**Palletizing robot arm for bags**

**Who and why**
- Buyers are builders of bagging lines, who pick the robot from our catalogue for feed, seed and fertiliser plants.
- Their customers stack bags by hand today. They want one machine that takes bags from a conveyor and builds full pallets.

**What it is**
- A floor-standing robot arm with its bag gripper, on its own stand.
- The line builder supplies the control cabinet, conveyors and fence.

**What it must do**
- Payload at the tool face: 130 kg, gripper included
- Bags up to 50 kg and 500 mm wide, always carried level and set down at any heading
- Greatest reach: at least 2.8 m from the turning axis
- Pallet layers from 150 to 2,000 mm above the floor, with bag centres 1.8 to 2.5 m from that axis
- Turn of at least 300°
- 360 bags an hour, with a 90° swing between conveyor and pallet
- Bags set down within 5 mm of the taught place
- No dropped bag if power or air fails

**Where it must fit**
- Stand on the floor: 2,400 × 1,800 mm at most, anchored to concrete
- A conveyor 800 mm wide and 800 mm high passes under the stand
- Whole machine: 2,400 kg at most
- A lift truck can take the arm off its stand, with forks of 120 × 50 mm that open to 1,200 mm overall
- Tool face to ISO 9409-1-125-6-M10, so that other grippers fit
- Supply: 400 V three-phase, air at 6 bar
- Dusty halls, 5 to 40 °C, two shifts

**Making it**
- 200 a year
- We are machine builders with our own machine shop. This volume pays for no dies or press tools, and fitters build one arm at a time under a crane.

**Design reasoning**

**What the pallet asks of the arm**

130 kg weighs 1,275 N. At 360 bags an hour a cycle lasts 10 s. I allow two 90° swings of 2 s, four lifts or lowerings of 1 s, and about 1 s to grip and release.

The tool must work at both ends of the stack, so I raise the shoulder. A stand of 1,100 mm and a shoulder 760 mm above it put that axis 1,860 mm over the floor. The links are 1,250 and 1,440 mm. The shoulder stands 300 mm ahead of the waist, and the tool 255 mm ahead of the wrist.

**Keeping weight off the elbow, and the bag level**

| Question | Taken | Rejected, and why |
|---|---|---|
| Where the forearm's drive sits | At the shoulder, through a 480 mm crank and a rod | At the elbow: motor and reducer weigh 80 kg, which adds 80 × 9.81 × 1.23 = 970 N m to the lower arm's drive |
| What keeps the tool level | Two rods and a triangular plate | A fifth drive at the wrist: it must hold 1,275 × 0.255 = 325 N m, and lets the bag tilt if it loses its place |
| What balances the lower arm | A coil spring in a can | A counterweight: 1.27 kN m at 0.5 m takes 260 kg, which the waist must swing |
| How the bag is held | Tines under it, a pad on top | Suction cups: dusty woven bags leak |

With the tool kept level, the lower arm's drive feels the payload as if it hung at the elbow. The crank's drive feels it at the forearm's length.

**Four axes: need against supply**

The needs include estimated arm masses.

| Axis | Need | Rated / peak | Top speed |
|---|---|---|---|
| Waist | 2,200 kg m² × 1.57 rad/s² = 3.5 kN m in a swing | 3.1 / 7.8 kN m | 112°/s |
| Lower arm | 4.1 kN m at 80° lean, less 1.3 from the spring = 2.8 | 4.7 / 11.8 kN m | 113°/s |
| Crank | 2.6 kN m with the forearm level | 4.7 / 11.8 kN m | 113°/s |
| Tool | about 100 N m for 90° in 1 s | 0.57 / 1.4 kN m | 222°/s |

The waist works above its rating for 4 s in 10, a mean effort of 3.5 × √0.4 = 2.2 kN m. Three equal 5.5 kW servos drive waist, lower arm and crank, and a 1.3 kW servo turns the tool. Each has a brake.

Cycloidal reducers suit the placing target, since one arc-minute of play at the waist is only 0.9 mm at full reach. The waist's reducer is hollow, for the cables, and its own bearings carry the turret. Sixteen M16 screws at 90 kN hold each shoulder link by friction: 16 × 90 × 0.15 × 0.1 m = 21.6 kN m.

The spring pulls 2.9 kN with the arm upright and 16.5 N/mm × 380 mm = 6.3 kN at full lean, where its lever is 0.2 m.

**Where the drive rod pulls hardest**

The controller keeps 30 to 150° between the arms. At either end, peak torque loads the rod with 11.8 / (0.48 × sin 30°) = 49 kN. The rod is 44 × 90 mm. It runs 134 mm off its pivots' line, and 15 mm off it sideways. Bending and pull add to 111 + 25 + 12, or about 150 MPa, and somewhat more inside its bends, so it is ductile iron.

The forearm's tail eye is aluminium, and the pin overhangs it. I make the eye 75 mm wide, which keeps the edge pressure near 105 MPa. At the crank's 45 mm it would be about 230 MPa, above the casting's yield strength.

Elbow, wrist and rod pivots run on pairs of tapered bearings. Each pair is clamped on a spacer ground to its own preload. Lip seals and caps keep grease in and dust out.

**Materials and processes for 200 a year**

| Pieces | Material | Process, and what it asks |
|---|---|---|
| Base, waist plate, turret, motor adapters | cast iron | sand casting: draft, about 4 mm stock on faces |
| Crank, drive rod, triangular plate, rod and fork brackets | ductile iron | sand casting |
| Lower arm, forearm, wrist, levelling rods | aluminium A356 | sand casting; hollow arms need openings for their cores |
| Elbow and wrist shafts, pivot pins, gears, crank hub | 42CrMo4 | turned, most fits ground; gears hobbed |
| Spacers, caps, tool flange | steel C45 | turned |
| Stand | steel S235 | sawn tube and laser-cut plate, welded |
| Gripper head; plates; beams | aluminium 5052; 6061; 6063 | folded; laser-cut; sawn profile |
| Tines | stainless 304 | bent rod |

The levelling rods are aluminium like the arms beside them, so warmth does not tilt the tool. Welding distorts the stand, so the base's seat is faced and drilled afterwards.

**A gripper that keeps its hold**

Each jaw has six 12 mm tines and a 63 mm cylinder. The bag, the pad's cylinder and the pad's own weight of about 90 N press with (490 + 468 + 90) / 2 = 524 N on a jaw, at most 271 mm in from its shaft: 142 N m. At 6 bar the shut cylinder holds 199 N m. The valves stay where they were last switched, and a check valve at their inlet traps the air. If a jaw's own tube burst, that alone would leave none of the 142 N m, and the bag would fall. So each jaw cylinder has a pilot-operated check valve directly on its closing port, and the air shut in behind it still holds 199 N m. A short tube from the opening port unlocks it when the jaw is told to open. At rest that leaves 57 N m to spare, or 0.7 g more on bag and pad. The hardest lift and brake stop have still to be worked out; if they exceed it, the jaws need larger cylinders.

**Cables through a turning waist**

Nine cables and a hose climb a tube of 88 mm bore through the waist. Only the sockets and the air inlet at the base, and a clamp on the turret, grip them. They twist 165° over 700 mm, or 236° a metre, against a rating of 360°. Four lines go on through both arms to the wrist.

Bought parts include motors, reducers, bearings, seals, cylinders, valves, plugs and buffers.

**Building and servicing it**

1. Weld the stand, machine its seat, and dowel the base on.
2. Add the waist reducer, the turret and the waist motor.
3. Lower in the lower arm with the crank inside it, then fit the shoulder reducers and motors.
4. Fit the forearm, triangular plate and drive rod.
5. Fit the balancer, the rod bracket and the rear levelling rod, then the wrist and the upper levelling rod.
6. Pull in the harness, fill the grease, hang the gripper and zero the axes at their reamed holes.

A collar holds the balancer spring's preload while its eye is unpinned.

**Check against the brief**

| Target | Verdict |
|---|---|
| 130 kg payload | Met on drive torque; gripper (estimated 68 kg) and bag make 118 kg. The gripper has to be weighed, and lightened if over 80 kg; the castings' fatigue is not worked out yet |
| Bags of 50 kg, 500 mm wide | Met; about 550 mm between the shut tines |
| Level, at any heading | Met: levelling rods, tool ±360° |
| Reach 2.8 m | Met: 3.15 m with 150° between the arms |
| Layers 150 to 2,000 mm | Met; the opening tines need the tool face 872 to 2,722 mm up. At 2.5 m it moves from about 600 to 3,100 mm up, and at 1.8 m further both ways. The narrowed ranges must leave −9 to 69° of lean and 2 to 83° at the crank |
| Turn 300° | Met: 330° |
| 360 bags an hour; 5 mm | To be tested |
| Bag held on failure | Met at rest by the valves if power or the air supply fails, or if a jaw's own air tube bursts; not shown yet for a brake stop in motion; holding time to be tested. The air trapped in each jaw cylinder has to be vented before service, by the button on its check valve and with no bag in the jaws |
| Floor space | Met: 2,140 × 1,520 mm over the feet. Each foot takes four M20 anchors, whose pull must be worked out |
| Conveyor 800 × 800 mm | Met: 880 mm between feet, 932 mm under the beams. Whether bags must pass in the 132 mm above it has to be asked of the buyer; thicker ones would need a taller stand |
| 2,400 kg | Met by estimate: 2,000 kg |
| Lift truck | Pockets of about 203 × 79 mm fit; the junction box comes off first. Lift to be tested |
| Tool face; supply | Met: six M10 on a 125 mm circle, 80 mm pilot; 400 V motors, jaws reckoned at 6 bar |
| Dust, 5 to 40 °C, two shifts | To be tested, after the life of bearings and reducers is worked out |
| 200 a year | Met: no dies or press tools, if the pad's 400 × 60 mm hollow profile is a stock section; otherwise it must be built from plate |

Trade-offs I accept:
- A full-speed run into the waist stop bends its post, which is then renewed.
- The iron drive rod grows less than the aluminium arm. Warming by 20 K moves the wrist about 0.8 mm, and the halls' full 35 K about 1.4 mm, which counts against the 5 mm.
- Crank and hub are reamed together and must be replaced as a pair.

What I don't accept: the stops other than the waist's bear peak torque, but no full-speed run. A runaway arm could break them and come down with its load, so before release they must be made strong enough to stop it at full speed with 130 kg, and the axes' ranges narrowed where it needs more room to slow down. Each stop's travel and force, what the parts behind it bear, and the angle it takes from the range have still to be worked out. The model still has the weaker stops and the unnarrowed ranges. Nor do I accept that beyond 50° of lean only the controller ends the crank's travel at 110°. A little further, the forearm would touch the wrist motor's plugs, so a stop must be added there.

design.py (build123d, millimetres) builds the pieces and their assembly, and ends with product, the parts list, where each made piece names the folder of its shop programs. Its other words: bodies: what moves as one, the first standing still; joins: how the copies of a body hold; joints: a tree, each at 0 in the pose drawn; loops: pins that close a linkage; couples: gears, screws, belts and cables; springs: their two ends; cables: drawn only; order: each copy with the way it comes from, and how far; show: about six seconds of the product at work; stands: false if it is held, hung or bolted down; mounted: what a wall, door or bench holds; carries: the load of its use; yearly: how many are made in a year; spec: the ratings, loads, sizes and flows of such a product; drives: what moves each axis; tools: tool points with their payload; tolerances: datums, sizes and fits that matter, by piece. Part 1 of 5:

FILE: design.py
"""Four-axis palletizing robot of the 130 kg class, with its bag gripper, on a welded platform."""

import math
from collections import defaultdict, namedtuple
from contextlib import contextmanager
from functools import cache

from build123d import *


# ---------------------------------------------------------------- Axes and links
DECK_HEIGHT = 1100  # floor to the base's mounting face
SHOULDER_OUT, SHOULDER_UP = 300, 760
LOWER_ARM, FOREARM, CRANK = 1250, 1440, 480
FRONT_LEVER, FRONT_ANGLE = 500, 35  # elbow to the upper rod, wrist pivot to the horn
REAR_LEVER, REAR_ANGLE = 380, 155  # elbow and shoulder to the rear rod
FLANGE_OUT, FLANGE_DOWN = 255, 225

WAIST, LEAN, DROOP, GRIP_TURN = -112, 46, 59, 2  # heading; lower arm from upright; forearm below level; gripper to platform
WAIST_HOME, WAIST_SWING = -90, 165
LEAN_RANGE, DROOP_RANGE, FLANGE_SWING = (-40, 80), (-15, 110), 360
# Each axis is zeroed at two reamed holes: the waist's take one pin, the others' a gauge with two; the lower arm then stands upright and the forearm level
MASTER, MASTER_DEPTH = 8, 10

# ---------------------------------------------------------------- Shop sizes
DRAFT, STOCK, PRINT, LEAD_IN, PLAY = 1.5, 4, 40, 1, 0.04  # degrees; machining stock; core print; chamfer; slip fit
PRESS_FIT, CUP_FIT, CONE_FIT = 0.04, 0.02, 0.01  # a pin or sleeve is so much over size; a seat N7 for a cup, and g5 for a cone, so much under
PITCH = {3: 0.5, 4: 0.7, 5: 0.8, 6: 1, 8: 1.25, 10: 1.5, 12: 1.75, 16: 2, 20: 2.5}
CLEAR = {3: 3.4, 4: 4.5, 5: 5.5, 6: 6.6, 8: 9, 10: 11, 12: 13.5, 16: 17.5, 20: 22}
HEAD = {3: 5.5, 4: 7, 5: 8.5, 6: 10, 8: 13, 10: 16, 12: 18, 16: 24, 20: 30}
SINK = {4: 8, 5: 10, 6: 11, 8: 15, 10: 18, 12: 20, 16: 26, 20: 33}
EDGE_BREAK, BRUSHED = 0.5, 0.3  # cut edges that a hand meets are broken by the chamfer mill, or on laser-cut blanks by the deburring brush
TOOLING, CENTRE_HOLE = 8, 4  # holes by which a casting is screwed to the machine's table; depth for the tailstock
X, Y, Z = Vector(1, 0, 0), Vector(0, 1, 0), Vector(0, 0, 1)
BOTTOM = (Align.CENTER, Align.CENTER, Align.MIN)
TOP = (Align.CENTER, Align.CENTER, Align.MAX)


def polar(r, angle):
    return r * math.cos(math.radians(angle)), r * math.sin(math.radians(angle))


def ring(d, count, start=0, centre=(0, 0)):
    """Points on a bolt circle."""
    return [tuple(c + p for c, p in zip(centre, polar(d / 2, start + 360 * k / count))) for k in range(count)]


def grid(a, b, centre=(0, 0)):
    """The corners of a rectangle a by b."""
    return [(centre[0] + i * a / 2, centre[1] + j * b / 2) for i, j in ((1, 1), (-1, 1), (-1, -1), (1, -1))]


def spot(point, level, axis):
    """A point of a sketch that lies square to axis, at that level."""
    a, b = point
    return Vector(level, a, b) if axis.X else Vector(a, level, b) if axis.Y else Vector(a, b, level)


# ---------------------------------------------------------------- Outlines, drafted slabs and lofts
def corners(*points):
    """Circles for belt() from a polygon's corners (a, b, radius), given anticlockwise."""
    circles = []
    for before, (a, b, r), after in zip(points[-1:] + points[:-1], points, points[1:] + points[:1]):
        back, on = (Vector(p[0] - a, p[1] - b).normalized() for p in (before, after))
        centre = Vector(a, b) + (back + on) * (r / abs(back.cross(on).Z))
        circles.append((centre.X, centre.Y, math.copysign(r, on.cross(back).Z)))
    return circles


def oblong(a0, a1, b0, b1, r):
    return corners((a0, b0, r), (a1, b0, r), (a1, b1, r), (a0, b1, r))


def belt(circles, level=0, axis=Z, inset=0):
    """The outline that runs anticlockwise round circles (a, b, radius); a negative radius is a hollow."""
    circles = [(a, b, r - inset if r else 0) for a, b, r in circles]
    if len(circles) == 1:
        return Wire.make_circle(circles[0][2], Plane(spot(circles[0][:2], level, axis), x_dir=spot(polar(1, 200), 0, axis), z_dir=axis))
    pairs = list(zip(circles, circles[1:] + circles[:1]))
    normals = [math.degrees(math.atan2(q[1] - p[1], q[0] - p[0]) + math.asin((p[2] - q[2]) / math.dist(p[:2], q[:2]))) - 90 for p, q in pairs]
    on = lambda c, angle: spot([u + v for u, v in zip(c, polar(c[2], angle))], level, axis)
    edges = []
    for (p, q), last, normal in zip(pairs, normals[-1:] + normals[:-1], normals):
        if p[2]:
            sweep = (normal - last) % 360 if p[2] > 0 else -((last - normal) % 360)
            edges.append(Edge.make_three_point_arc(on(p, last), on(p, last + sweep / 2), on(p, normal)))
        edges.append(Edge.make_line(on(p, normal), on(q, normal)))
    return Wire(edges)


def slab(circles, low, high, parting, axis=Y, edge=0, draft=DRAFT):
    """The outline drawn from low to high along axis, with draft away from the parting and its two rims rounded."""
    widest = min(max(parting, low), high)
    levels = sorted({low, widest, high})
    solid = Solid.make_loft([belt(circles, h, axis, abs(h - widest) * math.tan(math.radians(draft))) for h in levels], ruled=True)
    rims = [e for h, face in zip((low, high), solid.faces().sort_by(Axis((0, 0, 0), spot((0, 0), 1, axis)))[:: len(solid.faces()) - 1]) if h != widest for e in face.edges()]
    return solid.fillet(edge, rims) if edge else solid


def boss(centre, r, low, high, parting, axis=Y, edge=0):
    return slab([(*centre, r)], low, high, parting, axis, edge)


def section(level, y0, y1, b0, b1, r, bevel, parting, axis):
    """A box section with round or bevelled corners; the faces that lie along the pull (y) are crowned for draft."""
    fall = lambda y: abs(y - parting) * math.tan(math.radians(DRAFT))
    points = []
    for y, b, way, up in ((y1, b0, 1, -1), (y1, b1, 1, 1), (y0, b1, -1, 1), (y0, b0, -1, -1)):
        corner = [(y - way * bevel, b - up * fall(y - way * bevel), r), (y, b - up * (fall(y) + bevel), r)][:: -way * up] if bevel else [(y, b - up * fall(y), r)]
        points += ([(parting, b, 0)] if way != up else []) + corner
    if axis.Z:
        points = [(b, y, r) for y, b, r in reversed(points)]
    return belt(corners(*points), level, axis)


def limb(rows, parting, axis=X, count=22):
    """A smooth loft through rows (level, y0, y1, low, high, corner radius, bevel), on curves that never overshoot them."""
    steps = [b[0] - a[0] for a, b in zip(rows, rows[1:])]
    rates = [[(v - u) / h for u, v in zip(a, b)] for a, b, h in zip(rows, rows[1:], steps)]
    slopes = [rates[0], *([2 * p * q / (p + q) if p * q > 0 else 0 for p, q in zip(a, b)] for a, b in zip(rates, rates[1:])), rates[-1]]
    sections = []
    for i in range(count):
        level = rows[0][0] + i * sum(steps) / (count - 1)
        k = max(j for j in range(len(steps)) if rows[j][0] <= level)
        t, h = (level - rows[k][0]) / steps[k], steps[k]
        row = [(1 + 2 * t) * (1 - t) ** 2 * a + t * (1 - t) ** 2 * h * p + t * t * (3 - 2 * t) * b + t * t * (t - 1) * h * q for a, b, p, q in zip(rows[k], rows[k + 1], slopes[k], slopes[k + 1])]
        sections.append(section(*row, parting, axis))
    return Solid.make_loft(sections)


def within(rows, wall, top=0):
    """The rows of the room inside a limb; top is the wall on the high side, where that one is thicker."""
    return [(x, y0 + wall, y1 - wall, b0 + wall, b1 - max(wall, top), max(r - wall, 6), bevel * 0.7) for x, y0, y1, b0, b1, r, bevel in rows]


# ---------------------------------------------------------------- Machined features
# kind: face, bore, hole, sink, ream, tap or edge; at: the middle of its mouth; out: the way to the tool; cored: what is open before it is cut; outline: of an edge
Cut = namedtuple("Cut", "kind at out d depth cored outline", defaults=(0, 0, ()))


def cuts(kind, points, level, out, d, depth=0, cored=0):
    return [Cut(kind, spot(p, level, out), out, d, depth, cored) for p in points]


def screw_holes(points, level, out, size, depth, sunk=0):
    """Clearance holes, with counterbores if the heads are sunk."""
    return cuts("hole", points, level, out, CLEAR[size], depth) + (cuts("sink", points, level, out, SINK[size], sunk) if sunk else [])


def tooling_holes(points, level, out, depth):
    return cuts("hole", points, level, out, TOOLING, depth)


def master_hole(point, level, out):
    return cuts("ream", [point], level, out, MASTER, MASTER_DEPTH)


def broken_edge(outline, level, out):
    """A chamfer round the outline of the face at that level."""
    middle = [sum(circle[k] for circle in outline) / len(outline) for k in (0, 1)]
    return [Cut("edge", spot(middle, level, out), out, 2 * max(math.dist(middle, (a, b)) + r for a, b, r in outline), EDGE_BREAK, outline=outline)]


def broken_pad(outline, level, out, widest):
    """The same on the faced pad of a casting, which has that outline at its widest level and narrows with its draft."""
    return broken_edge([(a, b, r - abs(level - widest) * math.tan(math.radians(DRAFT))) for a, b, r in outline], level, out)


def broken_rim(centre, r, level, out, widest):
    return broken_pad([(*centre, r)], level, out, widest)


def edge_line(cut, down, inset):
    """The outline of a broken edge, so far under its face and so far in."""
    return belt(cut.outline, sum(cut.out) * (cut.at.dot(cut.out) - down), cut.out, inset)


def drilled_depth(cut):
    return cut.depth + 3 * PITCH[cut.d]


def machine(features):
    """Takes the features out of the part that is being built, side by side."""
    sides = defaultdict(list)
    for cut in features:
        tools = sides[tuple(round(v, 3) for v in cut.out)]
        if cut.kind == "edge":
            kept = Solid.make_loft([edge_line(cut, down, cut.depth - down) for down in (-1, 2 * cut.depth)], ruled=True)
            tools.append(Solid.extrude(Face(edge_line(cut, -1, -2 * cut.depth)), -cut.out * (1 + 2 * cut.depth)) - kept)
            continue
        mouth = Plane(cut.at + cut.out * 2 * STOCK, z_dir=-cut.out)
        tools.append(Solid.make_cylinder(cut.d / 2, cut.depth + 2 * STOCK, mouth))
        if cut.kind == "tap":
            tools.append(Solid.make_cylinder((cut.d - PITCH[cut.d]) / 2, drilled_depth(cut) + 2 * STOCK, mouth))
        if cut.kind == "bore":
            tools.append(Solid.make_cone(cut.d / 2 + LEAD_IN + 0.1, cut.d / 2 - 0.1, LEAD_IN + 0.2, Plane(cut.at + cut.out * 0.1, z_dir=-cut.out)))
    for tools in sides.values():
        add(tools, mode=Mode.SUBTRACT)


def threads(features):
    """The tapped holes, as the product lists them."""
    return [{"male": False, "d": c.d, "pitch": PITCH[c.d], "from": tuple(c.at), "to": tuple(c.at - c.out * c.depth)} for c in features if c.kind == "tap"]


def thread(d, pitch, z0, z1, male=False):
    return [{"male": male, "d": d, "pitch": pitch, "from": (0, 0, z0), "to": (0, 0, z1)}]


# A turned piece from z = 0 up: outside and inside as (diameter, z at which it ends)
Turned = namedtuple("Turned", "outside inside chamfer", defaults=((), 0.5))


def contour(steps, chamfer, side):
    """(radius, z) along the outside (side 1) or the bore (side -1), with a chamfer on each edge that stands out."""
    points, start = [], 0
    for k, (d, end) in enumerate(steps):
        for z, way, other in ((start, 1, k - 1), (end, -1, k + 1)):
            step = side * (d - steps[other][0]) / 2 if 0 <= other < len(steps) else math.inf
            edge = d and step > 2 * chamfer > 0
            points += [(d / 2 - side * chamfer, z), (d / 2, z + way * chamfer)][::way] if edge else [(d / 2, z)]
        start = end
    return points


def revolved(piece):
    """Adds the turned shape to the part that is being built."""
    inside = piece.inside or [(0, piece.outside[-1][1])]
    with BuildSketch(Plane.XZ) as profile:
        points = contour(piece.outside, piece.chamfer, 1) + contour(inside, piece.chamfer, -1)[::-1]
        Polygon(*points, align=None)
    revolve(profile.sketch, Axis.Z)


def turned(piece, features=(), centred=False):
    with BuildPart() as part:
        revolved(piece)
        if centred:
            with Locations((0, 0, piece.outside[-1][1])):
                Cone(0, CENTRE_HOLE * math.tan(math.radians(30)), CENTRE_HOLE, align=TOP, mode=Mode.SUBTRACT)
        if features:
            machine(features)
    return part.part


def cast(pattern, core, features):
    """A casting: its pattern, less its core, machined."""
    with BuildPart() as part:
        add(pattern)
        add(core, mode=Mode.SUBTRACT)
        machine(features)
    return part.part


def plate(outline, thickness, features=(), brushed=False):
    """A piece cut from flat stock, lying on z = 0."""
    with BuildPart() as part:
        extrude(Face(belt(outline)), thickness, dir=Z)
        if brushed:
            chamfer(part.faces().filter_by(Axis.Z).edges(), BRUSHED)
        if features:
            machine(features)
    return part.part


ORIGIN = [(0, 0)]
SHOULDER = (SHOULDER_OUT, SHOULDER_UP)
FRONT, REAR = polar(FRONT_LEVER, FRONT_ANGLE), polar(REAR_LEVER, REAR_ANGLE)

# ---------------------------------------------------------------- Rod pivots: six alike, each on two 32008 tapered roller bearings, packed with grease
# In every tapered pair the cups are pressed against shoulders, and a locknut clamps the cones on a spacer that is ground to give the preload
Taper = namedtuple("Taper", "bore outside width cup big small")  # d, D, T and C of ISO 355, and the raceway's diameters
ROD_BEARING, ELBOW_BEARING, WRIST_BEARING = Taper(40, 68, 19, 14.5, 61, 56), Taper(70, 110, 25, 19, 99, 92), Taper(50, 80, 20, 15.5, 72, 67)
BOSS_R, BOSS_LENGTH, EYE_WIDTH, TAIL_WIDTH, PIVOT_GAP = 46, 84, 45, 75, 4
PIN_D, PIN_SCREWS = 48, ring(62, 4, 45)
BOSS_SHOULDER, BOSS_LIP, BOSS_CORE, CAP_SCREWS = 60, 12, 52, ring(80, 4, 45)
BOSS_SEAT = BOSS_LIP + ROD_BEARING.width
DRIVE_Y, UPPER_Y, REAR_Y = -52, 129, 301  # the far faces of the eyes in the three loops


def about(centre, points):
    return [(centre[0] + a, centre[1] + b) for a, b in points]


def boss_span(eye_y, side):
    """From where to where the bearing boss lies, on that side of an eye."""
    low = eye_y + EYE_WIDTH + PIVOT_GAP if side > 0 else eye_y - PIVOT_GAP - BOSS_LENGTH
    return low, low + BOSS_LENGTH


def cup_seat(centre, level, out, radius, bearing, depth, cored):
    """A boss's face, and the bore for a cup and its seal or cap."""
    return cuts("face", [centre], level, out, 2 * radius + 4, cored=cored) + cuts("bore", [centre], level, out, bearing.outside - CUP_FIT, depth, cored)


def boss_cuts(centre, eye_y, side):
    inner, outer = boss_span(eye_y, side)[::side]
    return (cup_seat(centre, outer, Y * side, BOSS_R, ROD_BEARING, BOSS_SEAT, BOSS_CORE) + cup_seat(centre, inner, -Y * side, BOSS_R, ROD_BEARING, BOSS_SEAT, BOSS_CORE)
            + cuts("bore", [centre], outer - side * BOSS_SEAT, Y * side, BOSS_SHOULDER, BOSS_LENGTH - 2 * BOSS_SEAT, BOSS_CORE) + cuts("tap", about(centre, CAP_SCREWS), outer, Y * side, 5, 12))


def eye_cuts(centre, eye_y, side, width=EYE_WIDTH):
    """An eye that a pin is pressed into; side is where the boss lies."""
    outer, inner = (eye_y, eye_y + width)[::side]
    return (cuts("face", [centre], outer, -Y * side, 2 * BOSS_R + 4) + cuts("face", [centre], inner, Y * side, 2 * BOSS_R + 4)
            + cuts("bore", [centre], outer, -Y * side, PIN_D, width, PIN_D - 10) + cuts("tap", about(centre, PIN_SCREWS), outer, -Y * side, 6, 14))


def raw_boss(centre, eye_y, side, parting):
    low, high = boss_span(eye_y, side)
    return boss(centre, BOSS_R, low - STOCK, high + STOCK, parting)


def boss_core(centre, eye_y, side, parting):
    low, high = boss_span(eye_y, side)
    return boss(centre, BOSS_CORE / 2, low - PRINT, high + PRINT, parting)


def raw_eye(centre, eye_y, parting, width=EYE_WIDTH):
    return boss(centre, BOSS_R, eye_y - STOCK, eye_y + width + STOCK, parting)


def eye_core(centre, eye_y, parting, width=EYE_WIDTH):
    return boss(centre, PIN_D / 2 - 5, eye_y - PRINT, eye_y + width + PRINT, parting)


# ---------------------------------------------------------------- Base
BASE_WIDTH, BASE_FLANGE, BASE_D, BASE_TOP, BASE_MOUTH = 720, 40, 496, 165, 330
ANCHORS = grid(510, 630) + grid(630, 300)
BASE_DOWELS = [(-310, 0), (310, 0)]
WAIST_SCREWS, WAIST_DOWELS = ring(392, 20, 9), ring(380, 2, 36)
WAIST_MASTER = (315, 195)  # radius, and angle on the skirt
FORK_Y, FORK_SCREWS, FORK_SEAT = 240, (285, 325), 46
PANEL_Y, PANEL_WIDTH, PANEL_Z, PANEL_WINDOW = 362, 330, (18, 150), (270, 84)  # connector box at the back
PANEL_MIDDLE = (0, sum(PANEL_Z) / 2)
PANEL_SCREWS = grid(PANEL_WIDTH - 26, 108, PANEL_MIDDLE)
BASE_STOP, STOP_SCREWS, BASE_EARTH, BASE_BOX_TOP = (0, 306), ring(84, 6), (-135, 325), 156
BASE_MASTER = polar(WAIST_MASTER[0], WAIST_MASTER[1] + WAIST_HOME)
BASE_TOOLING, ROOF_TOOLING = grid(410, 640), ring(356, 4)
FORK_POINTS = [(i * x, j * FORK_Y) for i in (1, -1) for j in (1, -1) for x in FORK_SCREWS]
BASE_CUTS = (cuts("face", ORIGIN, 0, -Z, 980, cored=400) + cuts("ream", BASE_DOWELS, 0, -Z, 16, 20)
             + cuts("face", ORIGIN, BASE_TOP, Z, BASE_D + 4, cored=BASE_MOUTH - 10) + cuts("bore", ORIGIN, BASE_TOP, Z, BASE_MOUTH, 12, BASE_MOUTH - 10)
             + cuts("tap", WAIST_SCREWS, BASE_TOP, Z, 16, 28) + cuts("ream", WAIST_DOWELS, BASE_TOP, Z, 12, 12) + cuts("face", ANCHORS, BASE_FLANGE, Z, 44) + screw_holes(ANCHORS, BASE_FLANGE, Z, 20, BASE_FLANGE)
             + cuts("face", [(x, y) for x, y in grid(sum(FORK_SCREWS), 2 * FORK_Y)], FORK_SEAT, Z, 104) + cuts("tap", FORK_POINTS, FORK_SEAT, Z, 16, 28)
             + cuts("face", [BASE_STOP], BASE_BOX_TOP, Z, 116) + cuts("tap", about(BASE_STOP, STOP_SCREWS), BASE_BOX_TOP, Z, 16, 31) + cuts("face", [BASE_EARTH], BASE_BOX_TOP, Z, 44) + cuts("tap", [BASE_EARTH], BASE_BOX_TOP, Z, 6, 14)
             + cuts("face", [PANEL_MIDDLE], PANEL_Y, Y, PANEL_WIDTH + 70) + cuts("tap", PANEL_SCREWS, PANEL_Y, Y, 6, 14) + cuts("face", [BASE_MASTER], BASE_BOX_TOP, Z, 20) + master_hole(BASE_MASTER, BASE_BOX_TOP, Z)
             + tooling_holes(BASE_TOOLING, BASE_FLANGE + 3, Z, BASE_FLANGE + 3) + tooling_holes(ROOF_TOOLING, BASE_TOP, Z, 42) + broken_rim((0, 0), BASE_D / 2 + 3, BASE_TOP, Z, 20))


@cache
def base_pattern():
    half, cut, up = BASE_WIDTH / 2, 45, dict(parting=-STOCK, axis=Z)
    with BuildPart() as part:
        add(slab(corners(*[(x, y, 25) for i, j in ((1, 1), (-1, 1), (-1, -1), (1, -1)) for x, y in [(i * half, j * (half - cut)), (i * (half - cut), j * half)][:: i * j]]), -STOCK, BASE_FLANGE + 3, edge=6, **up))
        add(boss((0, 0), BASE_D / 2 + 3, 20, BASE_TOP + STOCK, **up))
        fillet(part.edges(Select.NEW), 12)
        add(slab(oblong(-PANEL_WIDTH / 2 - 6, PANEL_WIDTH / 2 + 6, 150, PANEL_Y + STOCK + 0.5, 12), -STOCK, BASE_BOX_TOP + 3, edge=5, draft=1, **up))
        for x, y in grid(sum(FORK_SCREWS), 2 * FORK_Y):
            add(slab(oblong(x - 44, x + 44, y - 26, y + 26, 20), 30, FORK_SEAT + 3, **up))
    return part.part


@cache
def base_core():
    up, (width, height) = dict(parting=-STOCK, axis=Z), PANEL_WINDOW
    with BuildPart() as part:
        add(boss((0, 0), BASE_D / 2 - 16, -PRINT, BASE_TOP - 42, edge=16, **up))
        add(boss((0, 0), BASE_MOUTH / 2 - 5, 100, BASE_TOP + PRINT, **up))
        add(slab(oblong(-width / 2 - 5, width / 2 + 5, 150, PANEL_Y - 22, 15), -PRINT, PANEL_MIDDLE[1] + height / 2, **up))
        add(slab(oblong(-width / 2, width / 2, 300, PANEL_Y + PRINT, 10), -STOCK, PANEL_MIDDLE[1] + height / 2 - 1, **up) & Solid.make_box(400, 400, 200, Plane((-200, 200, PANEL_MIDDLE[1] - height / 2))))
    return part.part


def make_base():
    return cast(base_pattern(), base_core(), BASE_CUTS)


# Waist plate: carries the reducer, and shows its ring of screws in scallops
WAIST_PLATE_D, WAIST_PLATE, SCALLOP, WAIST_BORE = 424, 40, 26, 100
WAIST_BOLTS, TUBE_SCREWS, WAIST_RELIEF, TUBE_SEAL = ring(250, 12, 15), ring(124, 4, 45), (160, 320), (120, 12)
WAIST_DRAIN, DRAIN_Z, GREASE_WAY = (125, 0), 17, 8.5  # old grease leaves through the carrier and the plate's rim
WAIST_PLATE_CUTS = (cuts("bore", ORIGIN, WAIST_PLATE, Z, 300, 5, WAIST_BORE - 10) + cuts("bore", ORIGIN, WAIST_PLATE - 5, Z, *TUBE_SEAL, WAIST_BORE - 10)
                    + cuts("tap", WAIST_BOLTS, WAIST_PLATE - 5, Z, 16, WAIST_PLATE - 8) + cuts("sink", WAIST_SCREWS, WAIST_PLATE, Z, 40, SCALLOP) + screw_holes(WAIST_SCREWS, WAIST_PLATE, Z, 16, WAIST_PLATE)
                    + cuts("face", ORIGIN, 0, -Z, WAIST_PLATE_D + 4, cored=WAIST_RELIEF[1]) + cuts("face", ORIGIN, 0, -Z, WAIST_RELIEF[0] + 8, cored=WAIST_BORE - 10)
                    + cuts("bore", ORIGIN, 0, -Z, WAIST_BORE, WAIST_PLATE - 5 - TUBE_SEAL[1] + 0.5, WAIST_BORE - 10) + cuts("tap", TUBE_SCREWS, 0, -Z, 6, 14)
                    + cuts("ream", WAIST_DOWELS, 0, -Z, 12, 14) + cuts("hole", [WAIST_DRAIN], WAIST_PLATE - 5, Z, 12, WAIST_PLATE - DRAIN_Z + 1)
                    + cuts("hole", [(0, DRAIN_Z)], WAIST_PLATE_D / 2, X, GREASE_WAY, WAIST_PLATE_D / 2 - WAIST_DRAIN[0] - 1) + cuts("tap", [(0, DRAIN_Z)], WAIST_PLATE_D / 2, X, 10, 12))


@cache
def waist_plate_pattern():
    with BuildPart() as part:
        add(boss((0, 0), WAIST_PLATE_D / 2, -STOCK, WAIST_PLATE, 3, Z))
        add(boss((0, 0), WAIST_RELIEF[1] / 2, -STOCK, 3, -STOCK, Z) - boss((0, 0), WAIST_RELIEF[0] / 2, -STOCK, 3, 3, Z), mode=Mode.SUBTRACT)
    return part.part


@cache
def waist_plate_core():
    return boss((0, 0), WAIST_BORE / 2 - 5, -PRINT, WAIST_PLATE + PRINT, 3, Z)


def make_waist_plate():
    return cast(waist_plate_pattern(), waist_plate_core(), WAIST_PLATE_CUTS)


# Fork bracket: a pocket for a lift truck's fork, with a lifting eye; x from the waist axis, z from its seat
FORK_WIDTH, FORK_POCKET, FORK_FOOT = 40, (448, 652, 148, 228), 48
FORK_FRAME = corners((264, -STOCK, 4), (440, -STOCK, 10), (666, 132, 10), (666, 242, 8), (648, 242, 4), (612, 308, 26), (568, 308, 26), (522, 242, 4), (434, 242, 8), (434, 130, 30), (414, FORK_FOOT + 3, 14), (264, FORK_FOOT + 3, 6))
FORK_EYE = corners((548, 245, 3), (626, 245, 3), (601, 290, 14), (579, 290, 14))
FORK_RECESS = corners((436, 16, 8), (630, 130, 4), (452, 130, 8))
FORK_CUTS = (cuts("face", [(352, 0)], 0, -Z, 190) + cuts("face", [(x, 0) for x in FORK_SCREWS], FORK_FOOT, Z, 36) + screw_holes([(x, 0) for x in FORK_SCREWS], FORK_FOOT, Z, 16, FORK_FOOT)
             + cuts("hole", [(495, 88)], 8, Y, 36, 16))


def pocket(circles, floor, mouth, axis=Y, edge=0):
    """A recess whose sides open toward its mouth."""
    return slab(circles, min(floor, mouth), max(floor, mouth), mouth, axis, edge)


@cache
def fork_bracket_pattern():
    half = FORK_WIDTH / 2
    with BuildPart() as part:
        add(slab(FORK_FRAME, -half, half, 0, edge=2.5))
        for side in (1, -1):
            add([pocket(oblong(*FORK_POCKET, 8), 0, side * (half + 1)), pocket(FORK_EYE, 0, side * (half + 1)), pocket(FORK_RECESS, side * 8, side * (half + 1), edge=3)], mode=Mode.SUBTRACT)
    return part.part


def make_fork_bracket():
    return cast(fork_bracket_pattern(), [], FORK_CUTS)


# ---------------------------------------------------------------- Turret: x forward, z from the base's mounting face
TURRET_SEAT, TURRET_FLOOR, TURRET_LIP, TURRET_SIDE, SKIRT_D, FLOOR_D = 300, 362, 570, 255, 680, 470
CHEEK_IN, CHEEK_OUT, BARREL_R, REDUCER_D = 190, 305, 168, 284
SHOULDER_SCREWS = ring(304, 16, 11.25)
TURRET_SCREWS = [ring(380, 24, 7.5)[k] for k in (*range(-5, 4), *range(8, 15))]  # none lies under the waist motor or a cheek
GEAR_MODULE, GEAR_TEETH, PINION_TEETH, PINION_ANGLE = 2.5, 108, 24, -105
PINION_AT = polar(GEAR_MODULE * (GEAR_TEETH + PINION_TEETH) / 2, PINION_ANGLE)
GEAR_ROOF, WAIST_MOTOR_SEAT = 338, 372
BIG_FRAME, BIG_SPIGOT, BIG_SCREWS = 180, 114.3, ring(200, 4, 45)  # the flange of a 180-frame servo
HORN = (SHOULDER_OUT + REAR[0], SHOULDER_UP + REAR[1])
BRACKET_SEAT, BRACKET_TILT = 262, -12
BRACKET_SCREWS, BRACKET_DOWELS = [(x, z) for x in (-36, 36) for z in (-535, -455, -375)], [(0, -535), (0, -335)]  # from the horn, along the bracket
# Hard stops, each met 1 to 4 degrees past its range: under the crank, under the lower arm's lug, on the front lip, and for the waist
FLOOR_STOPS, FRONT_BUFFERS, FRONT_BUFFER_SEAT = {(-156, -22): 366, (176, 102): 372}, [(420, -100), (420, 100)], 604
FRONT_BUFFER = 10  # thin and hard, so that the lower arm stands before the rear rod reaches the reducer
WAIST_DOG, DOG, DOG_SCREWS, WAIST_DOG_SEAT = (295, 0), (80, 50, 25), [(-20, 0), (20, 0)], 301
WAIST_PLUGS, PLUG_SEAT = [(-30, 118), (104, -62)], 368
CLAMP_POSTS = [(62, -62), (-62, 62)]  # for the harness
MASTER_Y = (166, 216)  # in the foot or the crank hub, and in the cheek
TURRET_OUTLINE = [(-66, 348, 36), (238, 348, 36), (312, 404, -38), (402, 590, 52), (*SHOULDER, 158), (96, 760, -44), (-60, 622, 42)]
TURRET_ROOM = corners((-300, TURRET_FLOOR, 20), (228, TURRET_FLOOR, 24), (232, 412, 50), (360, TURRET_LIP, 20), (520, TURRET_LIP, 20), (520, 980, 20), (-300, 980, 20))
SIDE_TOOLING, SKIRT_TOOLING = [(190, 455), (190, 550), (290, 550), (150, 625), (385, 596)], [polar(305, angle) for angle in range(80, 281, 25)]
REST_Y, REST_R = SKIRT_D / 2 - 0.5, 16
REST = (SHOULDER_OUT - 150, SHOULDER_UP + BARREL_R + 1 - REST_R)  # an ear behind the far barrel, on which the turret lies upside down
REST_FACE = -TURRET_SIDE + 35


def on_bracket(points):
    """Points of the rod bracket's foot, as they lie on the turret's side."""
    return [(HORN[0] + v.X, HORN[1] + v.Y) for v in (Vector(*p).rotate(Axis.Z, -BRACKET_TILT) for p in points)]


BRACKET_PAD = corners(*[(*p, 24) for p in on_bracket([(-62, -562), (62, -562), (62, -300), (-62, -300)])])
TURRET_CUTS = (cuts("face", ORIGIN, TURRET_SEAT, -Z, FLOOR_D + 6, cored=280) + cuts("bore", ORIGIN, TURRET_SEAT, -Z, 300, 6, 288)
               + cuts("bore", ORIGIN, GEAR_ROOF, -Z, 150, 16, 110) + cuts("face", ORIGIN, GEAR_ROOF, -Z, 180, cored=110) + cuts("sink", ORIGIN, GEAR_ROOF + 16, -Z, 140, 2, 110)
               + cuts("face", [WAIST_DOG], WAIST_DOG_SEAT, -Z, 104) + cuts("tap", about(WAIST_DOG, DOG_SCREWS), WAIST_DOG_SEAT, -Z, 16, 21)
               + cuts("face", [PINION_AT], WAIST_MOTOR_SEAT, Z, 250, cored=104) + cuts("bore", [PINION_AT], WAIST_MOTOR_SEAT, Z, BIG_SPIGOT, 10, 104)
               + cuts("tap", about(PINION_AT, BIG_SCREWS), WAIST_MOTOR_SEAT, Z, 12, 22)
               + cuts("face", ORIGIN, WAIST_MOTOR_SEAT, Z, 150, cored=110) + cuts("bore", ORIGIN, WAIST_MOTOR_SEAT, Z, *TUBE_SEAL, 110)
               + screw_holes(TURRET_SCREWS, WAIST_MOTOR_SEAT, Z, 16, WAIST_MOTOR_SEAT - TURRET_SEAT, sunk=27)
               + [c for point, level in FLOOR_STOPS.items() for c in cuts("face", [point], level, Z, 44) + cuts("tap", [point], level, Z, 16, 24)]
               + cuts("face", WAIST_PLUGS, PLUG_SEAT, Z, 44) + cuts("tap", WAIST_PLUGS, PLUG_SEAT, Z, 10, 33)
               + cuts("face", FRONT_BUFFERS, FRONT_BUFFER_SEAT, Z, 54) + cuts("tap", FRONT_BUFFERS, FRONT_BUFFER_SEAT, Z, 10, 15)
               + [c for side in (1, -1) for c in cuts("face", [SHOULDER], side * CHEEK_OUT, Y * side, 2 * BARREL_R + 4, cored=REDUCER_D - 12)
                  + cuts("bore", [SHOULDER], side * CHEEK_OUT, Y * side, REDUCER_D, CHEEK_OUT - CHEEK_IN, REDUCER_D - 12) + cuts("tap", about(SHOULDER, SHOULDER_SCREWS), side * CHEEK_OUT, Y * side, 12, 26)]
               + cuts("face", on_bracket([(0, z) for z in (-510, -430, -350)]), BRACKET_SEAT, Y, 166) + cuts("tap", on_bracket(BRACKET_SCREWS), BRACKET_SEAT, Y, 16, 31) + cuts("ream", on_bracket(BRACKET_DOWELS), BRACKET_SEAT, Y, 16, 18)
               + cuts("face", CLAMP_POSTS, WAIST_MOTOR_SEAT, Z, 26) + cuts("tap", CLAMP_POSTS, WAIST_MOTOR_SEAT, Z, 8, 14) + cuts("ream", [polar(*WAIST_MASTER)], TURRET_SEAT + 22, Z, MASTER, 22)
               + [c for side in (1, -1) for c in master_hole((side * MASTER_Y[1], SHOULDER_UP), SHOULDER_OUT - BARREL_R, -X) + broken_rim(SHOULDER, BARREL_R + 1, side * CHEEK_OUT, Y * side, side * (CHEEK_IN - 10))]
               + tooling_holes(SKIRT_TOOLING, TURRET_SEAT + 22, Z, 22) + [c for side in (1, -1) for c in tooling_holes(SIDE_TOOLING[:3], side * 218, Y * side, 32) + tooling_holes(SIDE_TOOLING[3:], side * TURRET_SIDE, Y * side, 68)])


@cache
def turret_pattern():
    crown = lambda z0, z1, width: Solid.extrude(Face(belt(corners((-width, z0 + width * 0.0175, 0), (0, z0, 0), (width, z0 + width * 0.0175, 0), (width, z1 - width * 0.0175, 0), (0, z1, 0), (-width, z1 - width * 0.0175, 0)), -400, X)), X * 800)
    with BuildPart() as part:
        add(slab(TURRET_OUTLINE, -TURRET_SIDE, TURRET_SIDE, 0, edge=24))
        add(slab(oblong(222, 330, 280, 346, 8), -300, 300, 0, draft=-1), mode=Mode.SUBTRACT)
        add(slab(oblong(100, 400, 280, 404, 8), -300, 300, 0, draft=-1) - Solid.make_cylinder(322, 200, Plane((0, 0, 250))), mode=Mode.SUBTRACT)
        add(Solid.make_cylinder(FLOOR_D / 2, 100, Plane((0, 0, 280))) & crown(TURRET_SEAT - 5.8, TURRET_FLOOR + 8, 240))
        add(Solid.make_cylinder(SKIRT_D / 2, 100, Plane((0, 0, 280))) & crown(TURRET_SEAT + 1, TURRET_SEAT + 22, REST_Y))
        add(slab(oblong(PINION_AT[0] - 96, PINION_AT[0] + 96, 306, WAIST_MOTOR_SEAT + 6, 10), PINION_AT[1] - 96, 0, 0, draft=0.7))
        add(slab(oblong(WAIST_DOG[0] - 42, WAIST_DOG[0] + 42, WAIST_DOG_SEAT - STOCK, 316, 6), -28, 28, 0))
        add(slab([(*REST, REST_R + 0.2), (SHOULDER_OUT - 110, SHOULDER_UP + 100, 22), (SHOULDER_OUT - 30, REST[1], REST_R + 0.2)], REST_FACE, -CHEEK_IN + 10, 0, draft=1))
        add(slab(BRACKET_PAD, 200, BRACKET_SEAT + STOCK, 0))
        for side in (1, -1):
            add(boss(SHOULDER, BARREL_R + 1, *sorted((side * (CHEEK_IN - 10), side * (CHEEK_OUT + STOCK))), 0))
            add(pocket(corners((165, 428, 14), (238, 428, 20), (384, 575, 10), (165, 575, 14)), side * 218, side * 260, edge=8), mode=Mode.SUBTRACT)
    return part.part


@cache
def turret_core():
    with BuildPart() as part:
        add(slab(TURRET_ROOM, -CHEEK_IN, CHEEK_IN, 0, edge=12, draft=1))
        add(slab(oblong(-200, 104, TURRET_FLOOR + 2, 760, 16), -300, 0, 0, draft=1))
        add(boss(SHOULDER, REDUCER_D / 2 - 2, -CHEEK_OUT - PRINT, CHEEK_OUT + PRINT, 0) & Solid.make_cylinder(REDUCER_D / 2 - 6, 800, Plane((SHOULDER_OUT, -400, SHOULDER_UP), z_dir=Y)))
        seats = dict(parting=0, axis=Z)
        add([slab(oblong(PINION_AT[0] - 92, PINION_AT[0] + 92, PINION_AT[1] - 104, PINION_AT[1] + 92, 14), 340, WAIST_MOTOR_SEAT + 3, **seats), boss((0, 0), 74, 340, WAIST_MOTOR_SEAT + 3, **seats),
             *[boss(p, 12, 340, WAIST_MOTOR_SEAT + 3, **seats) for p in CLAMP_POSTS],
             *[boss(p, 22, 340, level + 3, **seats) for p, level in [*FLOOR_STOPS.items(), *((p, PLUG_SEAT) for p in WAIST_PLUGS)]], *[boss(p, 28, 500, FRONT_BUFFER_SEAT + 3, **seats) for p in FRONT_BUFFERS]], mode=Mode.SUBTRACT)
        add(boss((0, 0), 145, TURRET_SEAT - PRINT, GEAR_ROOF - 3, TURRET_SEAT - PRINT, Z, edge=5))
        add([boss((0, 0), 55, 320, 400, **seats), boss(PINION_AT, 52, 328, 400, **seats), boss(PINION_AT, 41, TURRET_SEAT - PRINT, 345, **seats)])
    return part.part


def make_turret():
    return cast(turret_pattern(), turret_core(), TURRET_CUTS)


# Rod bracket: the rear rod's fixed pivot, at its origin; bolted and doweled through the balancer plate
PLATE = 25
BRACKET_Y, BRACKET_FOOT = BRACKET_SEAT + PLATE, 28
BRACKET_ARM = corners((BRACKET_Y + 6, -335, 6), (BRACKET_Y + BRACKET_FOOT + 2, -335, 6), (420, -205, 50), (426, 0, 6), (358, 0, 6), (356, -150, 50), (BRACKET_Y + 6, -240, 20))
BRACKET_TOOLING = [(40, -495), (-40, -495), (14, -68), (-14, -68)]
BRACKET_CUTS = (tooling_holes(BRACKET_TOOLING[2:], 426, Y, 76) + tooling_holes(BRACKET_TOOLING[:2], BRACKET_Y + BRACKET_FOOT + STOCK, Y, BRACKET_FOOT) + boss_cuts((0, 0), REAR_Y, 1) + cuts("face", [(0, -430)], BRACKET_Y, -Y, 300) + cuts("face", BRACKET_SCREWS, BRACKET_Y + BRACKET_FOOT, Y, 32)
                + screw_holes(BRACKET_SCREWS, BRACKET_Y + BRACKET_FOOT, Y, 16, BRACKET_FOOT) + cuts("ream", BRACKET_DOWELS, BRACKET_Y, -Y, 16, 19))


@cache
def rod_bracket_pattern():
    low, high = boss_span(REAR_Y, 1)
    with BuildPart() as part:
        add(slab(oblong(BRACKET_Y - STOCK, BRACKET_Y + BRACKET_FOOT + STOCK, -560, -300, 6), -60, 60, 0, X, draft=1))
        add(slab(BRACKET_ARM, -30, 30, 0, X, edge=4))
        add(slab(corners((BRACKET_Y + 20, -550, 4), (BRACKET_Y + 40, -550, 4), (BRACKET_Y + 56, -300, 4), (BRACKET_Y + 20, -300, 4)), -11, 11, 0, X))
        add(Solid.make_cylinder(BOSS_R, BOSS_LENGTH + 20, Plane((0, low - 10, 0), z_dir=Y)) & slab(oblong(low - STOCK, high + STOCK, -60, 60, 5), -50, 50, 0, X))
        add(slab(oblong(BRACKET_Y - 20, BRACKET_Y + 7, BRACKET_TOOLING[1][1] - 12, BRACKET_TOOLING[1][1] + 12, 5), -62, 62, 0, X, draft=-1), mode=Mode.SUBTRACT)
    return part.part


@cache
def rod_bracket_core():
    low, high = boss_span(REAR_Y, 1)
    return Solid.make_cylinder(BOSS_CORE / 2, BOSS_LENGTH + 2 * PRINT, Plane((0, low - PRINT, 0), z_dir=Y))


def make_rod_bracket():
    return cast(rod_bracket_pattern(), rod_bracket_core(), BRACKET_CUTS)


# ---------------------------------------------------------------- Lower arm: x from the shoulder to the elbow, z to the rear
FOOT_R, FOOT_NEAR, FOOT_FAR, SLOT, ARM_WALL = 160, 180, -150, 57, 12
EAR_R, EAR_IN, EAR_OUT, ELBOW_D = 76, 92, 155, 80
OUTPUT_HOLES, OUTPUT_PILOT = ring(200, 18, 10), 150
OUTPUT_PIN, LINK_PIN = OUTPUT_HOLES[4::9]  # the pilot centres a link and one diamond pin clocks it: its place on the carrier, and on the face that meets it
OUTPUT_BOLTS = [p for p in OUTPUT_HOLES if p not in (OUTPUT_PIN, LINK_PIN)]  # class 12.9, drawn to 90 kN: their friction passes 21 kN m
LUG, LUG_R, LUG_Y = (0, 205), 38, 138
STUB_D, STUB_PILOT, LUG_PILOT = 30, 6, 30  # the balancer's pins, and how deep they sit in its head and in the lug
SUPPORT_D, SUPPORT_WIDTH, SUPPORT_FLOAT = 220, 28, 2  # the crank's 61932 bearing, whose outer ring floats
ELBOW_SCREWS = ring(108, 6)
LOWER_ROWS = [(0, -144, 172, -154, 154, 14, 0), (100, -140, 164, -163, 136, 14, 0), (220, -126, 136, -160, 88, 15, 0), (380, -113, 114, -150, 52, 16, 0), (600, -110, 110, -142, 45, 16, 0),
              (880, -108, 108, -128, 45, 16, 0), (980, -119, 119, -114, 52, 16, 0), (1100, -145, 145, -90, 66, 15, 0), (1180, -150, 150, -78, 70, 14, 0), (LOWER_ARM, -150, 150, -71, 71, 14, 0)]
# The crank's slot ends in a full round; the rear wall thickens inward about it, and all four walls at the fork's root
SLOT_END, SLOT_WALL, ROOT_WALL = 340, 24, 15
LOWER_ROOM = (within([(150, -135, 152, -162, 116, 14, 0)], ARM_WALL) + within(LOWER_ROWS[2:4], ARM_WALL, SLOT_WALL) + within(LOWER_ROWS[4:6], ARM_WALL)
              + within(LOWER_ROWS[6:7], ROOT_WALL) + within([(1060, -122, 122, -98, 60, 15, 0)], ARM_WALL))
LOWER_SLOT = corners((-210, -210, 30), (125, -210, 20), (125, -135, 20), (190, -110, 30), (SLOT_END + 40, 20, 20), (SLOT_END + 40, 270, 30), (-210, 270, 30))
SLOT_PLAN = [(-210, 0, SLOT), (SLOT_END - SLOT, 0, SLOT)]
FORK_FRONT = [(890, 52, 24), (985, 86, 60), (1130, EAR_IN - 1, 80), (1200, EAR_IN - 1, 10)]  # x, half the window's width, and the corner's radius
FORK_REAR = [(985, 60, 16), (1110, EAR_IN - 2, 60), (1200, EAR_IN - 2, 10)]
# Buffers meet the forearm at 28 degrees between the arms, and its tail at 153: each seat's x and z, the way it faces, and the buffers' y
ARM_STOPS = [((942, -93), -49, (-35, 35)), ((943, 64), 61, (-22,))]
STOP_SEATS = [Plane((x, y, z), z_dir=spot(polar(1, angle), 0, Y)) for (x, z), angle, across in ARM_STOPS for y in across]
STOP_BAY = oblong(-108, 108, 30, 130, 40)  # the free edge of the bar under the front buffers, which sweeps into both side walls
ARM_CLAMP, ARM_CLAMP_AT, ARM_CLAMP_SEAT, ARM_CLAMP_SCREWS = (30, 84, 30), (280, 10), -130, [(0, -34), (0, 34)]  # for the harness
LOWER_TOOLING = [(300, -110), (300, 10), (850, -85), (850, 5)]
LOWER_CUTS = (cuts("face", ORIGIN, FOOT_NEAR, Y, 2 * FOOT_R + 4, cored=90) + cuts("bore", ORIGIN, FOOT_NEAR, Y, OUTPUT_PILOT, 7, 90) + cuts("tap", OUTPUT_BOLTS, FOOT_NEAR, Y, 16, 36) + cuts("ream", [LINK_PIN], FOOT_NEAR, Y, 16, 16)
              + cuts("face", [LUG], LUG_Y, Y, 2 * LUG_R - 12) + cuts("bore", [LUG], LUG_Y, Y, STUB_D, LUG_PILOT) + cuts("tap", [LUG], LUG_Y - LUG_PILOT, Y, 16, 26)
              + cuts("face", ORIGIN, FOOT_FAR, -Y, 2 * FOOT_R + 4, cored=200) + cuts("bore", ORIGIN, FOOT_FAR, -Y, SUPPORT_D, SUPPORT_WIDTH + 2 * SUPPORT_FLOAT, 200)
              + [c for side in (1, -1) for c in cuts("face", [(LOWER_ARM, 0)], side * EAR_OUT, Y * side, 2 * EAR_R + 4, cored=ELBOW_D - 10) + cuts("bore", [(LOWER_ARM, 0)], side * EAR_OUT, Y * side, ELBOW_D, EAR_OUT - EAR_IN + 2, ELBOW_D - 10)]
              + cuts("tap", about((LOWER_ARM, 0), ELBOW_SCREWS), -EAR_OUT, -Y, 8, 18) + tooling_holes(LOWER_TOOLING, 122, Y, 32) + tooling_holes(LOWER_TOOLING, -122, -Y, 32)
              + [Cut("tap", seat.origin, seat.z_dir, 10, 15) for seat in STOP_SEATS] + cuts("tap", about(ARM_CLAMP_AT, ARM_CLAMP_SCREWS), ARM_CLAMP_SEAT, Z, 6, 17) + master_hole((0, MASTER_Y[0]), FOOT_R - 3, Z)
              + [c for side, foot in ((1, FOOT_NEAR), (-1, FOOT_FAR)) for c in broken_rim((0, 0), FOOT_R + 1, foot, Y * side, 0) + broken_rim((LOWER_ARM, 0), EAR_R + 1, side * EAR_OUT, Y * side, 0)])


def stop_pad(stop, points):
    """An outline under a buffer's seat, from points (out of the seat, along it, radius)."""
    (x, z), angle, _ = stop
    return corners(*[(x + v.X, z + v.Y, r) for a, b, r in points for v in [Vector(a, b).rotate(Axis.Z, angle)]])


def fork_window(half):
    return corners(*[(x, -y, r) for x, y, r in half], *half[::-1])


@cache
def lower_arm_pattern():
    with BuildPart() as part:
        add(limb(LOWER_ROWS, 0))
        add(boss((0, 0), FOOT_R + 1, FOOT_FAR - STOCK, FOOT_NEAR + STOCK, 0))
        add(boss((LOWER_ARM, 0), EAR_R + 1, -EAR_OUT - STOCK, EAR_OUT + STOCK, 0))
        add([slab([(0, 130, 56), (*LUG, LUG_R)], SLOT - 10, LUG_Y - 8, 0), boss(LUG, LUG_R - 8, SLOT + 10, LUG_Y + STOCK, 0)])
        add(slab(stop_pad(ARM_STOPS[1], [(0, -30, 3), (0, 30, 3), (-40, 34, 3), (-10, -30, 3)]), -50, 8, 0))
    return part.part


@cache
def lower_arm_core():
    with BuildPart() as part:
        add(limb(LOWER_ROOM, 0, count=16))
        add(slab(LOWER_SLOT, -SLOT, SLOT, 0, edge=16) & Solid.extrude(Face(belt(SLOT_PLAN, -220)), Z * 500))
        add([boss((0, 0), FOOT_R - 20, FOOT_FAR + 44, FOOT_NEAR - 47, 0, edge=10), boss((0, 0), 45, 0, FOOT_NEAR + PRINT, 0), boss((0, 0), 102, FOOT_FAR - PRINT, 0, 0)])
        add([slab(fork_window(FORK_FRONT), -170, 0, -170, Z, draft=0.1), slab(fork_window(FORK_REAR), -10, 110, -10, Z, draft=0.1)])
        stop_bar = extrude(Face(belt(stop_pad(ARM_STOPS[0], [(0, -48, 3), (0, 80, 3), (-22, 80, 6), (-22, -73, 3)]), 0, Y)), 130, both=True, mode=Mode.PRIVATE)
        stop_face = Plane(spot(ARM_STOPS[0][0], 0, Y), x_dir=Y, z_dir=STOP_SEATS[0].z_dir)
        add(stop_bar - stop_face * slab(STOP_BAY, -30, 10, 10, Z, draft=0), mode=Mode.SUBTRACT)
        with Locations((*ARM_CLAMP_AT, ARM_CLAMP_SEAT)):
            Box(ARM_CLAMP[0] + 4, ARM_CLAMP[1] + 4, 30, align=TOP, mode=Mode.SUBTRACT)
        relief = slab([(0, 130, 60), (*LUG, LUG_R + 4)], SLOT - 10, 84, 0) - boss((0, 0), FOOT_R + 1, 0, 100, 0) - boss(LUG, 20, 68, 90, 90)
        add([relief, boss(LUG, 11, LUG_Y - LUG_PILOT + STOCK, LUG_Y + PRINT, 0)])
        add(slab(oblong(1125, 1370, -172, 112, 20), -EAR_IN, EAR_IN, 0))
        add(boss((LOWER_ARM, 0), ELBOW_D / 2 - 3, -EAR_OUT - PRINT, EAR_OUT + PRINT, 0))
    return part.part


def make_lower_arm():
    return cast(lower_arm_pattern(), lower_arm_core(), LOWER_CUTS)


# ---------------------------------------------------------------- Crank and drive rod
CRANK_R, CRANK_PILOT, CRANK_BOLTS, CRANK_DOWELS, DRIVE_MID = 100, 80, ring(120, 8, 22.5), ring(120, 4), DRIVE_Y + EYE_WIDTH / 2
CRANK_TOOLING = [(-380, 0), (-170, 22), (-170, -22)]
CRANK_CUTS = (tooling_holes(CRANK_TOOLING, DRIVE_MID + 9, Y, 18) + eye_cuts((-CRANK, 0), DRIVE_Y, -1) + cuts("face", ORIGIN, DRIVE_Y, -Y, 2 * CRANK_R + 4, cored=CRANK_PILOT - 10)
              + cuts("bore", ORIGIN, DRIVE_Y, -Y, CRANK_PILOT, 8, CRANK_PILOT - 10) + cuts("tap", CRANK_BOLTS, DRIVE_Y, -Y, 16, 32))
# The four dowels share the torque, so crank and hub are bolted together, reamed as one from the crank's back, and kept as a pair
CRANK_REAMED = cuts("ream", CRANK_DOWELS, DRIVE_Y + EYE_WIDTH + STOCK, Y, 16, EYE_WIDTH + STOCK)


@cache
def crank_pattern():
    with BuildPart() as part:
        add(slab([(-CRANK, 0, BOSS_R - 4), (0, 0, CRANK_R - 4)], DRIVE_Y + 2, DRIVE_Y + EYE_WIDTH - 2, DRIVE_MID, edge=5))
        for side in (1, -1):
            add(pocket([(-CRANK + 84, 0, 26), (-160, 0, 52)], DRIVE_MID + side * 9, DRIVE_MID + side * 24, edge=6), mode=Mode.SUBTRACT)
        add([boss((0, 0), CRANK_R, DRIVE_Y - STOCK, DRIVE_Y + EYE_WIDTH + STOCK, DRIVE_MID), raw_eye((-CRANK, 0), DRIVE_Y, DRIVE_MID)])
    return part.part


@cache
def crank_core():
    return [boss((0, 0), CRANK_PILOT / 2 - 5, DRIVE_Y - PRINT, DRIVE_Y + EYE_WIDTH + PRINT, DRIVE_MID), eye_core((-CRANK, 0), DRIVE_Y, DRIVE_MID)]


def make_crank():
    return cast(crank_pattern(), crank_core(), CRANK_CUTS + CRANK_REAMED)


DOG_LEG, DOG_RUN, DRIVE_DEPTH, DRIVE_ROD_MID = 134, 240, 90, -83
DRIVE_TOOLING = [(90, 46), (LOWER_ARM / 2, DOG_LEG), (LOWER_ARM - 90, 46)]

DRIVE_ROD_CUTS = boss_cuts((0, 0), DRIVE_Y, -1) + boss_cuts((LOWER_ARM, 0), DRIVE_Y, -1) + tooling_holes(DRIVE_TOOLING, DRIVE_ROD_MID + 22, Y, 44)


@cache
def drive_rod_pattern():
    half, bend = DRIVE_DEPTH / 2, 70
    outline = [(0, 0, BOSS_R - 4), (DOG_RUN + 10, DOG_LEG - half - bend, -bend), (LOWER_ARM - DOG_RUN - 10, DOG_LEG - half - bend, -bend), (LOWER_ARM, 0, BOSS_R - 4),
               (LOWER_ARM - DOG_RUN, DOG_LEG + half - 2 * bend, 2 * bend), (DOG_RUN, DOG_LEG + half - 2 * bend, 2 * bend)]
    with BuildPart() as part:
        add(slab(outline, DRIVE_ROD_MID - 22, DRIVE_ROD_MID + 22, DRIVE_ROD_MID, edge=8))
        add([raw_boss((x, 0), DRIVE_Y, -1, DRIVE_ROD_MID) for x in (0, LOWER_ARM)])
    return part.part


@cache
def drive_rod_core():
    return [boss_core((x, 0), DRIVE_Y, -1, DRIVE_ROD_MID) for x in (0, LOWER_ARM)]


def make_drive_rod():
    return cast(drive_rod_pattern(), drive_rod_core(), DRIVE_ROD_CUTS)


# ---------------------------------------------------------------- Forearm: x from the elbow to the wrist
HUB_R, HUB_HALF, HUB_SEAT, FORE_WALL = 84, 88, 37, 10
NOSE_R, NOSE_HALF, NOSE_SEAT, CROWN = 60, 65, 30, -55
FORE_ROWS = [(CROWN, -84, 84, -56, 165, 10, 28), (20, -84, 84, -76, 167, 10, 28), (250, -82, 82, -42, 166, 10, 27), (420, -78, 78, -2, 159, 10, 24), (700, -74, 74, 2, 141, 10, 21),
             (1050, -69, 69, -26, 107, 10, 19), (1300, -63, 63, -48, 71, 10, 17), (FOREARM, -61, 61, -54, 54, 10, 16)]
TAIL_ROWS = [(-CRANK, -50, -9, -40, 40, 5, 7), (-290, -66, 30, -46, 96, 8, 14), FORE_ROWS[0]]
FORE_RIBS, RIB_HEIGHT, RIB_HOLES = ((610, 148), (1060, 106)), 7, (-40, 40)
WINDOW, WINDOW_Y, WAY_IN, WAY_OUT = (85, 60), -6, (192, -48, 11), (1292, 67, -8)  # for the cables: x, z and slope of the wall
FORE_TOOLING = [(130, 60), (FOREARM / 2, 80), (FOREARM - 130, 0)]
FORE_CUTS = (eye_cuts((-CRANK, 0), DRIVE_Y, -1, TAIL_WIDTH) + [c for side in (1, -1) for point, half in zip(FORE_TOOLING, (84, 74, 63)) for c in tooling_holes([point], side * half, Y * side, 14)]
             + [c for side in (1, -1) for c in cup_seat((0, 0), side * HUB_HALF, Y * side, HUB_R, ELBOW_BEARING, HUB_SEAT, 96) + cup_seat((FOREARM, 0), side * NOSE_HALF, Y * side, NOSE_R, WRIST_BEARING, NOSE_SEAT, 70)]
             + [c for x, top in FORE_RIBS for c in cuts("tap", [(x, y) for y in RIB_HOLES], top + RIB_HEIGHT, Z, 5, 8)]
             + [c for side in (1, -1) for x, r, half in ((0, HUB_R, HUB_HALF), (FOREARM, NOSE_R, NOSE_HALF)) for c in broken_rim((x, 0), r + 1, side * half, Y * side, DRIVE_MID)]
             + broken_rim((-CRANK, 0), BOSS_R, DRIVE_Y + TAIL_WIDTH, Y, DRIVE_MID))


@cache
def forearm_pattern():
    with BuildPart() as part:
        add([limb(FORE_ROWS, DRIVE_MID), limb(TAIL_ROWS, DRIVE_MID, count=6)])
        add([boss((0, 0), HUB_R + 1, -HUB_HALF - STOCK, HUB_HALF + STOCK, DRIVE_MID), boss((FOREARM, 0), NOSE_R + 1, -NOSE_HALF - STOCK, NOSE_HALF + STOCK, DRIVE_MID), raw_eye((-CRANK, 0), DRIVE_Y, DRIVE_MID, TAIL_WIDTH)])
        for x, top in FORE_RIBS:
            add(slab(oblong(x - 8, x + 8, top - 8, top + RIB_HEIGHT, 5), -52, 52, DRIVE_MID))
    return part.part


@cache
def forearm_core():
    with BuildPart() as part:
        add(limb(within([*FORE_ROWS[:6], (1345, -62, 62, -50, 67, 10, 17)], FORE_WALL), DRIVE_MID, count=20))
        add(limb(within(TAIL_ROWS, FORE_WALL), DRIVE_MID, count=6) & Solid.make_box(400, 400, 400, Plane((-CRANK + 70, -200, -200))))
        add(boss((0, 0), HUB_R - 10, -120, 120, DRIVE_MID), mode=Mode.SUBTRACT)
        with BuildSketch(*[Pos(x, WINDOW_Y, z) * Rot(0, -slope, 0) for x, z, slope in (WAY_IN, WAY_OUT)]):
            RectangleRounded(*WINDOW, 10)
        extrude(amount=PRINT, both=True)
        add(slab(oblong(700, 800, -40, 50, 14), -48, 12, DRIVE_MID, edge=10))  # core print
    return [part.part, boss((0, 0), 48, -HUB_HALF - PRINT, HUB_HALF + PRINT, DRIVE_MID), boss((FOREARM, 0), 35, -NOSE_HALF - PRINT, NOSE_HALF + PRINT, DRIVE_MID), eye_core((-CRANK, 0), DRIVE_Y, DRIVE_MID, TAIL_WIDTH)]


def make_forearm():
    return cast(forearm_pattern(), forearm_core(), FORE_CUTS)


# ---------------------------------------------------------------- Triangular plate, level about the elbow, and the two levelling rods
TRI_R, TRI_IN, TRI_OUT, TRI_SEATS, TRI_SHOULDER, TRI_MID, TRI_SCREWS = 70, 165, 262, (204, 220), 98, 232, ring(126, 6, 30)
TRI_OUTLINE = [(8, 12, TRI_R - 18), (*FRONT, BOSS_R - 10), (-200, 690, -492), (*REAR, BOSS_R - 5)]
TRI_RECESS = [(8, 22, 42), (318, 258, 12), (-200, 690, -510), (-270, 152, 14)]
TRI_TOOLING = [(215, 185), (-190, 128), (-20, 125)]
TRI_CUTS = (tooling_holes(TRI_TOOLING, TRI_MID + 9, Y, 18) + boss_cuts(FRONT, UPPER_Y, 1) + boss_cuts(REAR, REAR_Y, -1)
            + cup_seat((0, 0), TRI_OUT, Y, TRI_R, ELBOW_BEARING, TRI_OUT - TRI_SEATS[1], 90) + cup_seat((0, 0), TRI_IN, -Y, TRI_R, ELBOW_BEARING, TRI_SEATS[0] - TRI_IN, 90)
            + cuts("bore", ORIGIN, TRI_SEATS[1], Y, TRI_SHOULDER, TRI_SEATS[1] - TRI_SEATS[0], 90) + cuts("tap", TRI_SCREWS, TRI_OUT, Y, 6, 14)
            + cuts("hole", [(78, 172)], TRI_MID + 9, Y, 22, 18)
            + [c for centre, r, span in (((0, 0), TRI_R + 1, (TRI_IN, TRI_OUT)), (FRONT, BOSS_R, boss_span(UPPER_Y, 1))) for level, out in zip(span, (-Y, Y)) for c in broken_rim(centre, r, level, out, TRI_MID)]
            + broken_rim(REAR, BOSS_R, boss_span(REAR_Y, -1)[1], Y, TRI_MID))


@cache
def triangle_pattern():
    with BuildPart() as part:
        add(slab(TRI_OUTLINE, TRI_MID - 22, TRI_MID + 22, TRI_MID, edge=6))
        for side in (1, -1):
            add(pocket(TRI_RECESS, TRI_MID + side * 9, TRI_MID + side * 26, edge=9), mode=Mode.SUBTRACT)
        add([boss((0, 0), TRI_R + 1, TRI_IN - STOCK, TRI_OUT + STOCK, TRI_MID), raw_boss(FRONT, UPPER_Y, 1, TRI_MID), raw_boss(REAR, REAR_Y, -1, TRI_MID)])
        fillet(part.edges(Select.NEW), 5)
    return part.part


@cache
def triangle_core():
    return [boss((0, 0), 45, TRI_IN - PRINT, TRI_OUT + PRINT, TRI_MID), boss_core(FRONT, UPPER_Y, 1, TRI_MID), boss_core(REAR, REAR_Y, -1, TRI_MID)]


def make_triangular_plate():
    return cast(triangle_pattern(), triangle_core(), TRI_CUTS)


# The levelling rods are of aluminium like the arms beside them, so that warmth does not tilt the flange
REAR_MID, UPPER_MID, ROD_WIDTH, ROD_DEPTH, ROD_FLARE = REAR_Y + EYE_WIDTH / 2, UPPER_Y + EYE_WIDTH / 2, 36, 60, (80, 150)
REAR_TOOLING, UPPER_TOOLING = ([(x, 0) for x in (70, 130, length - 130, length - 70)] for length in (LOWER_ARM, FOREARM))
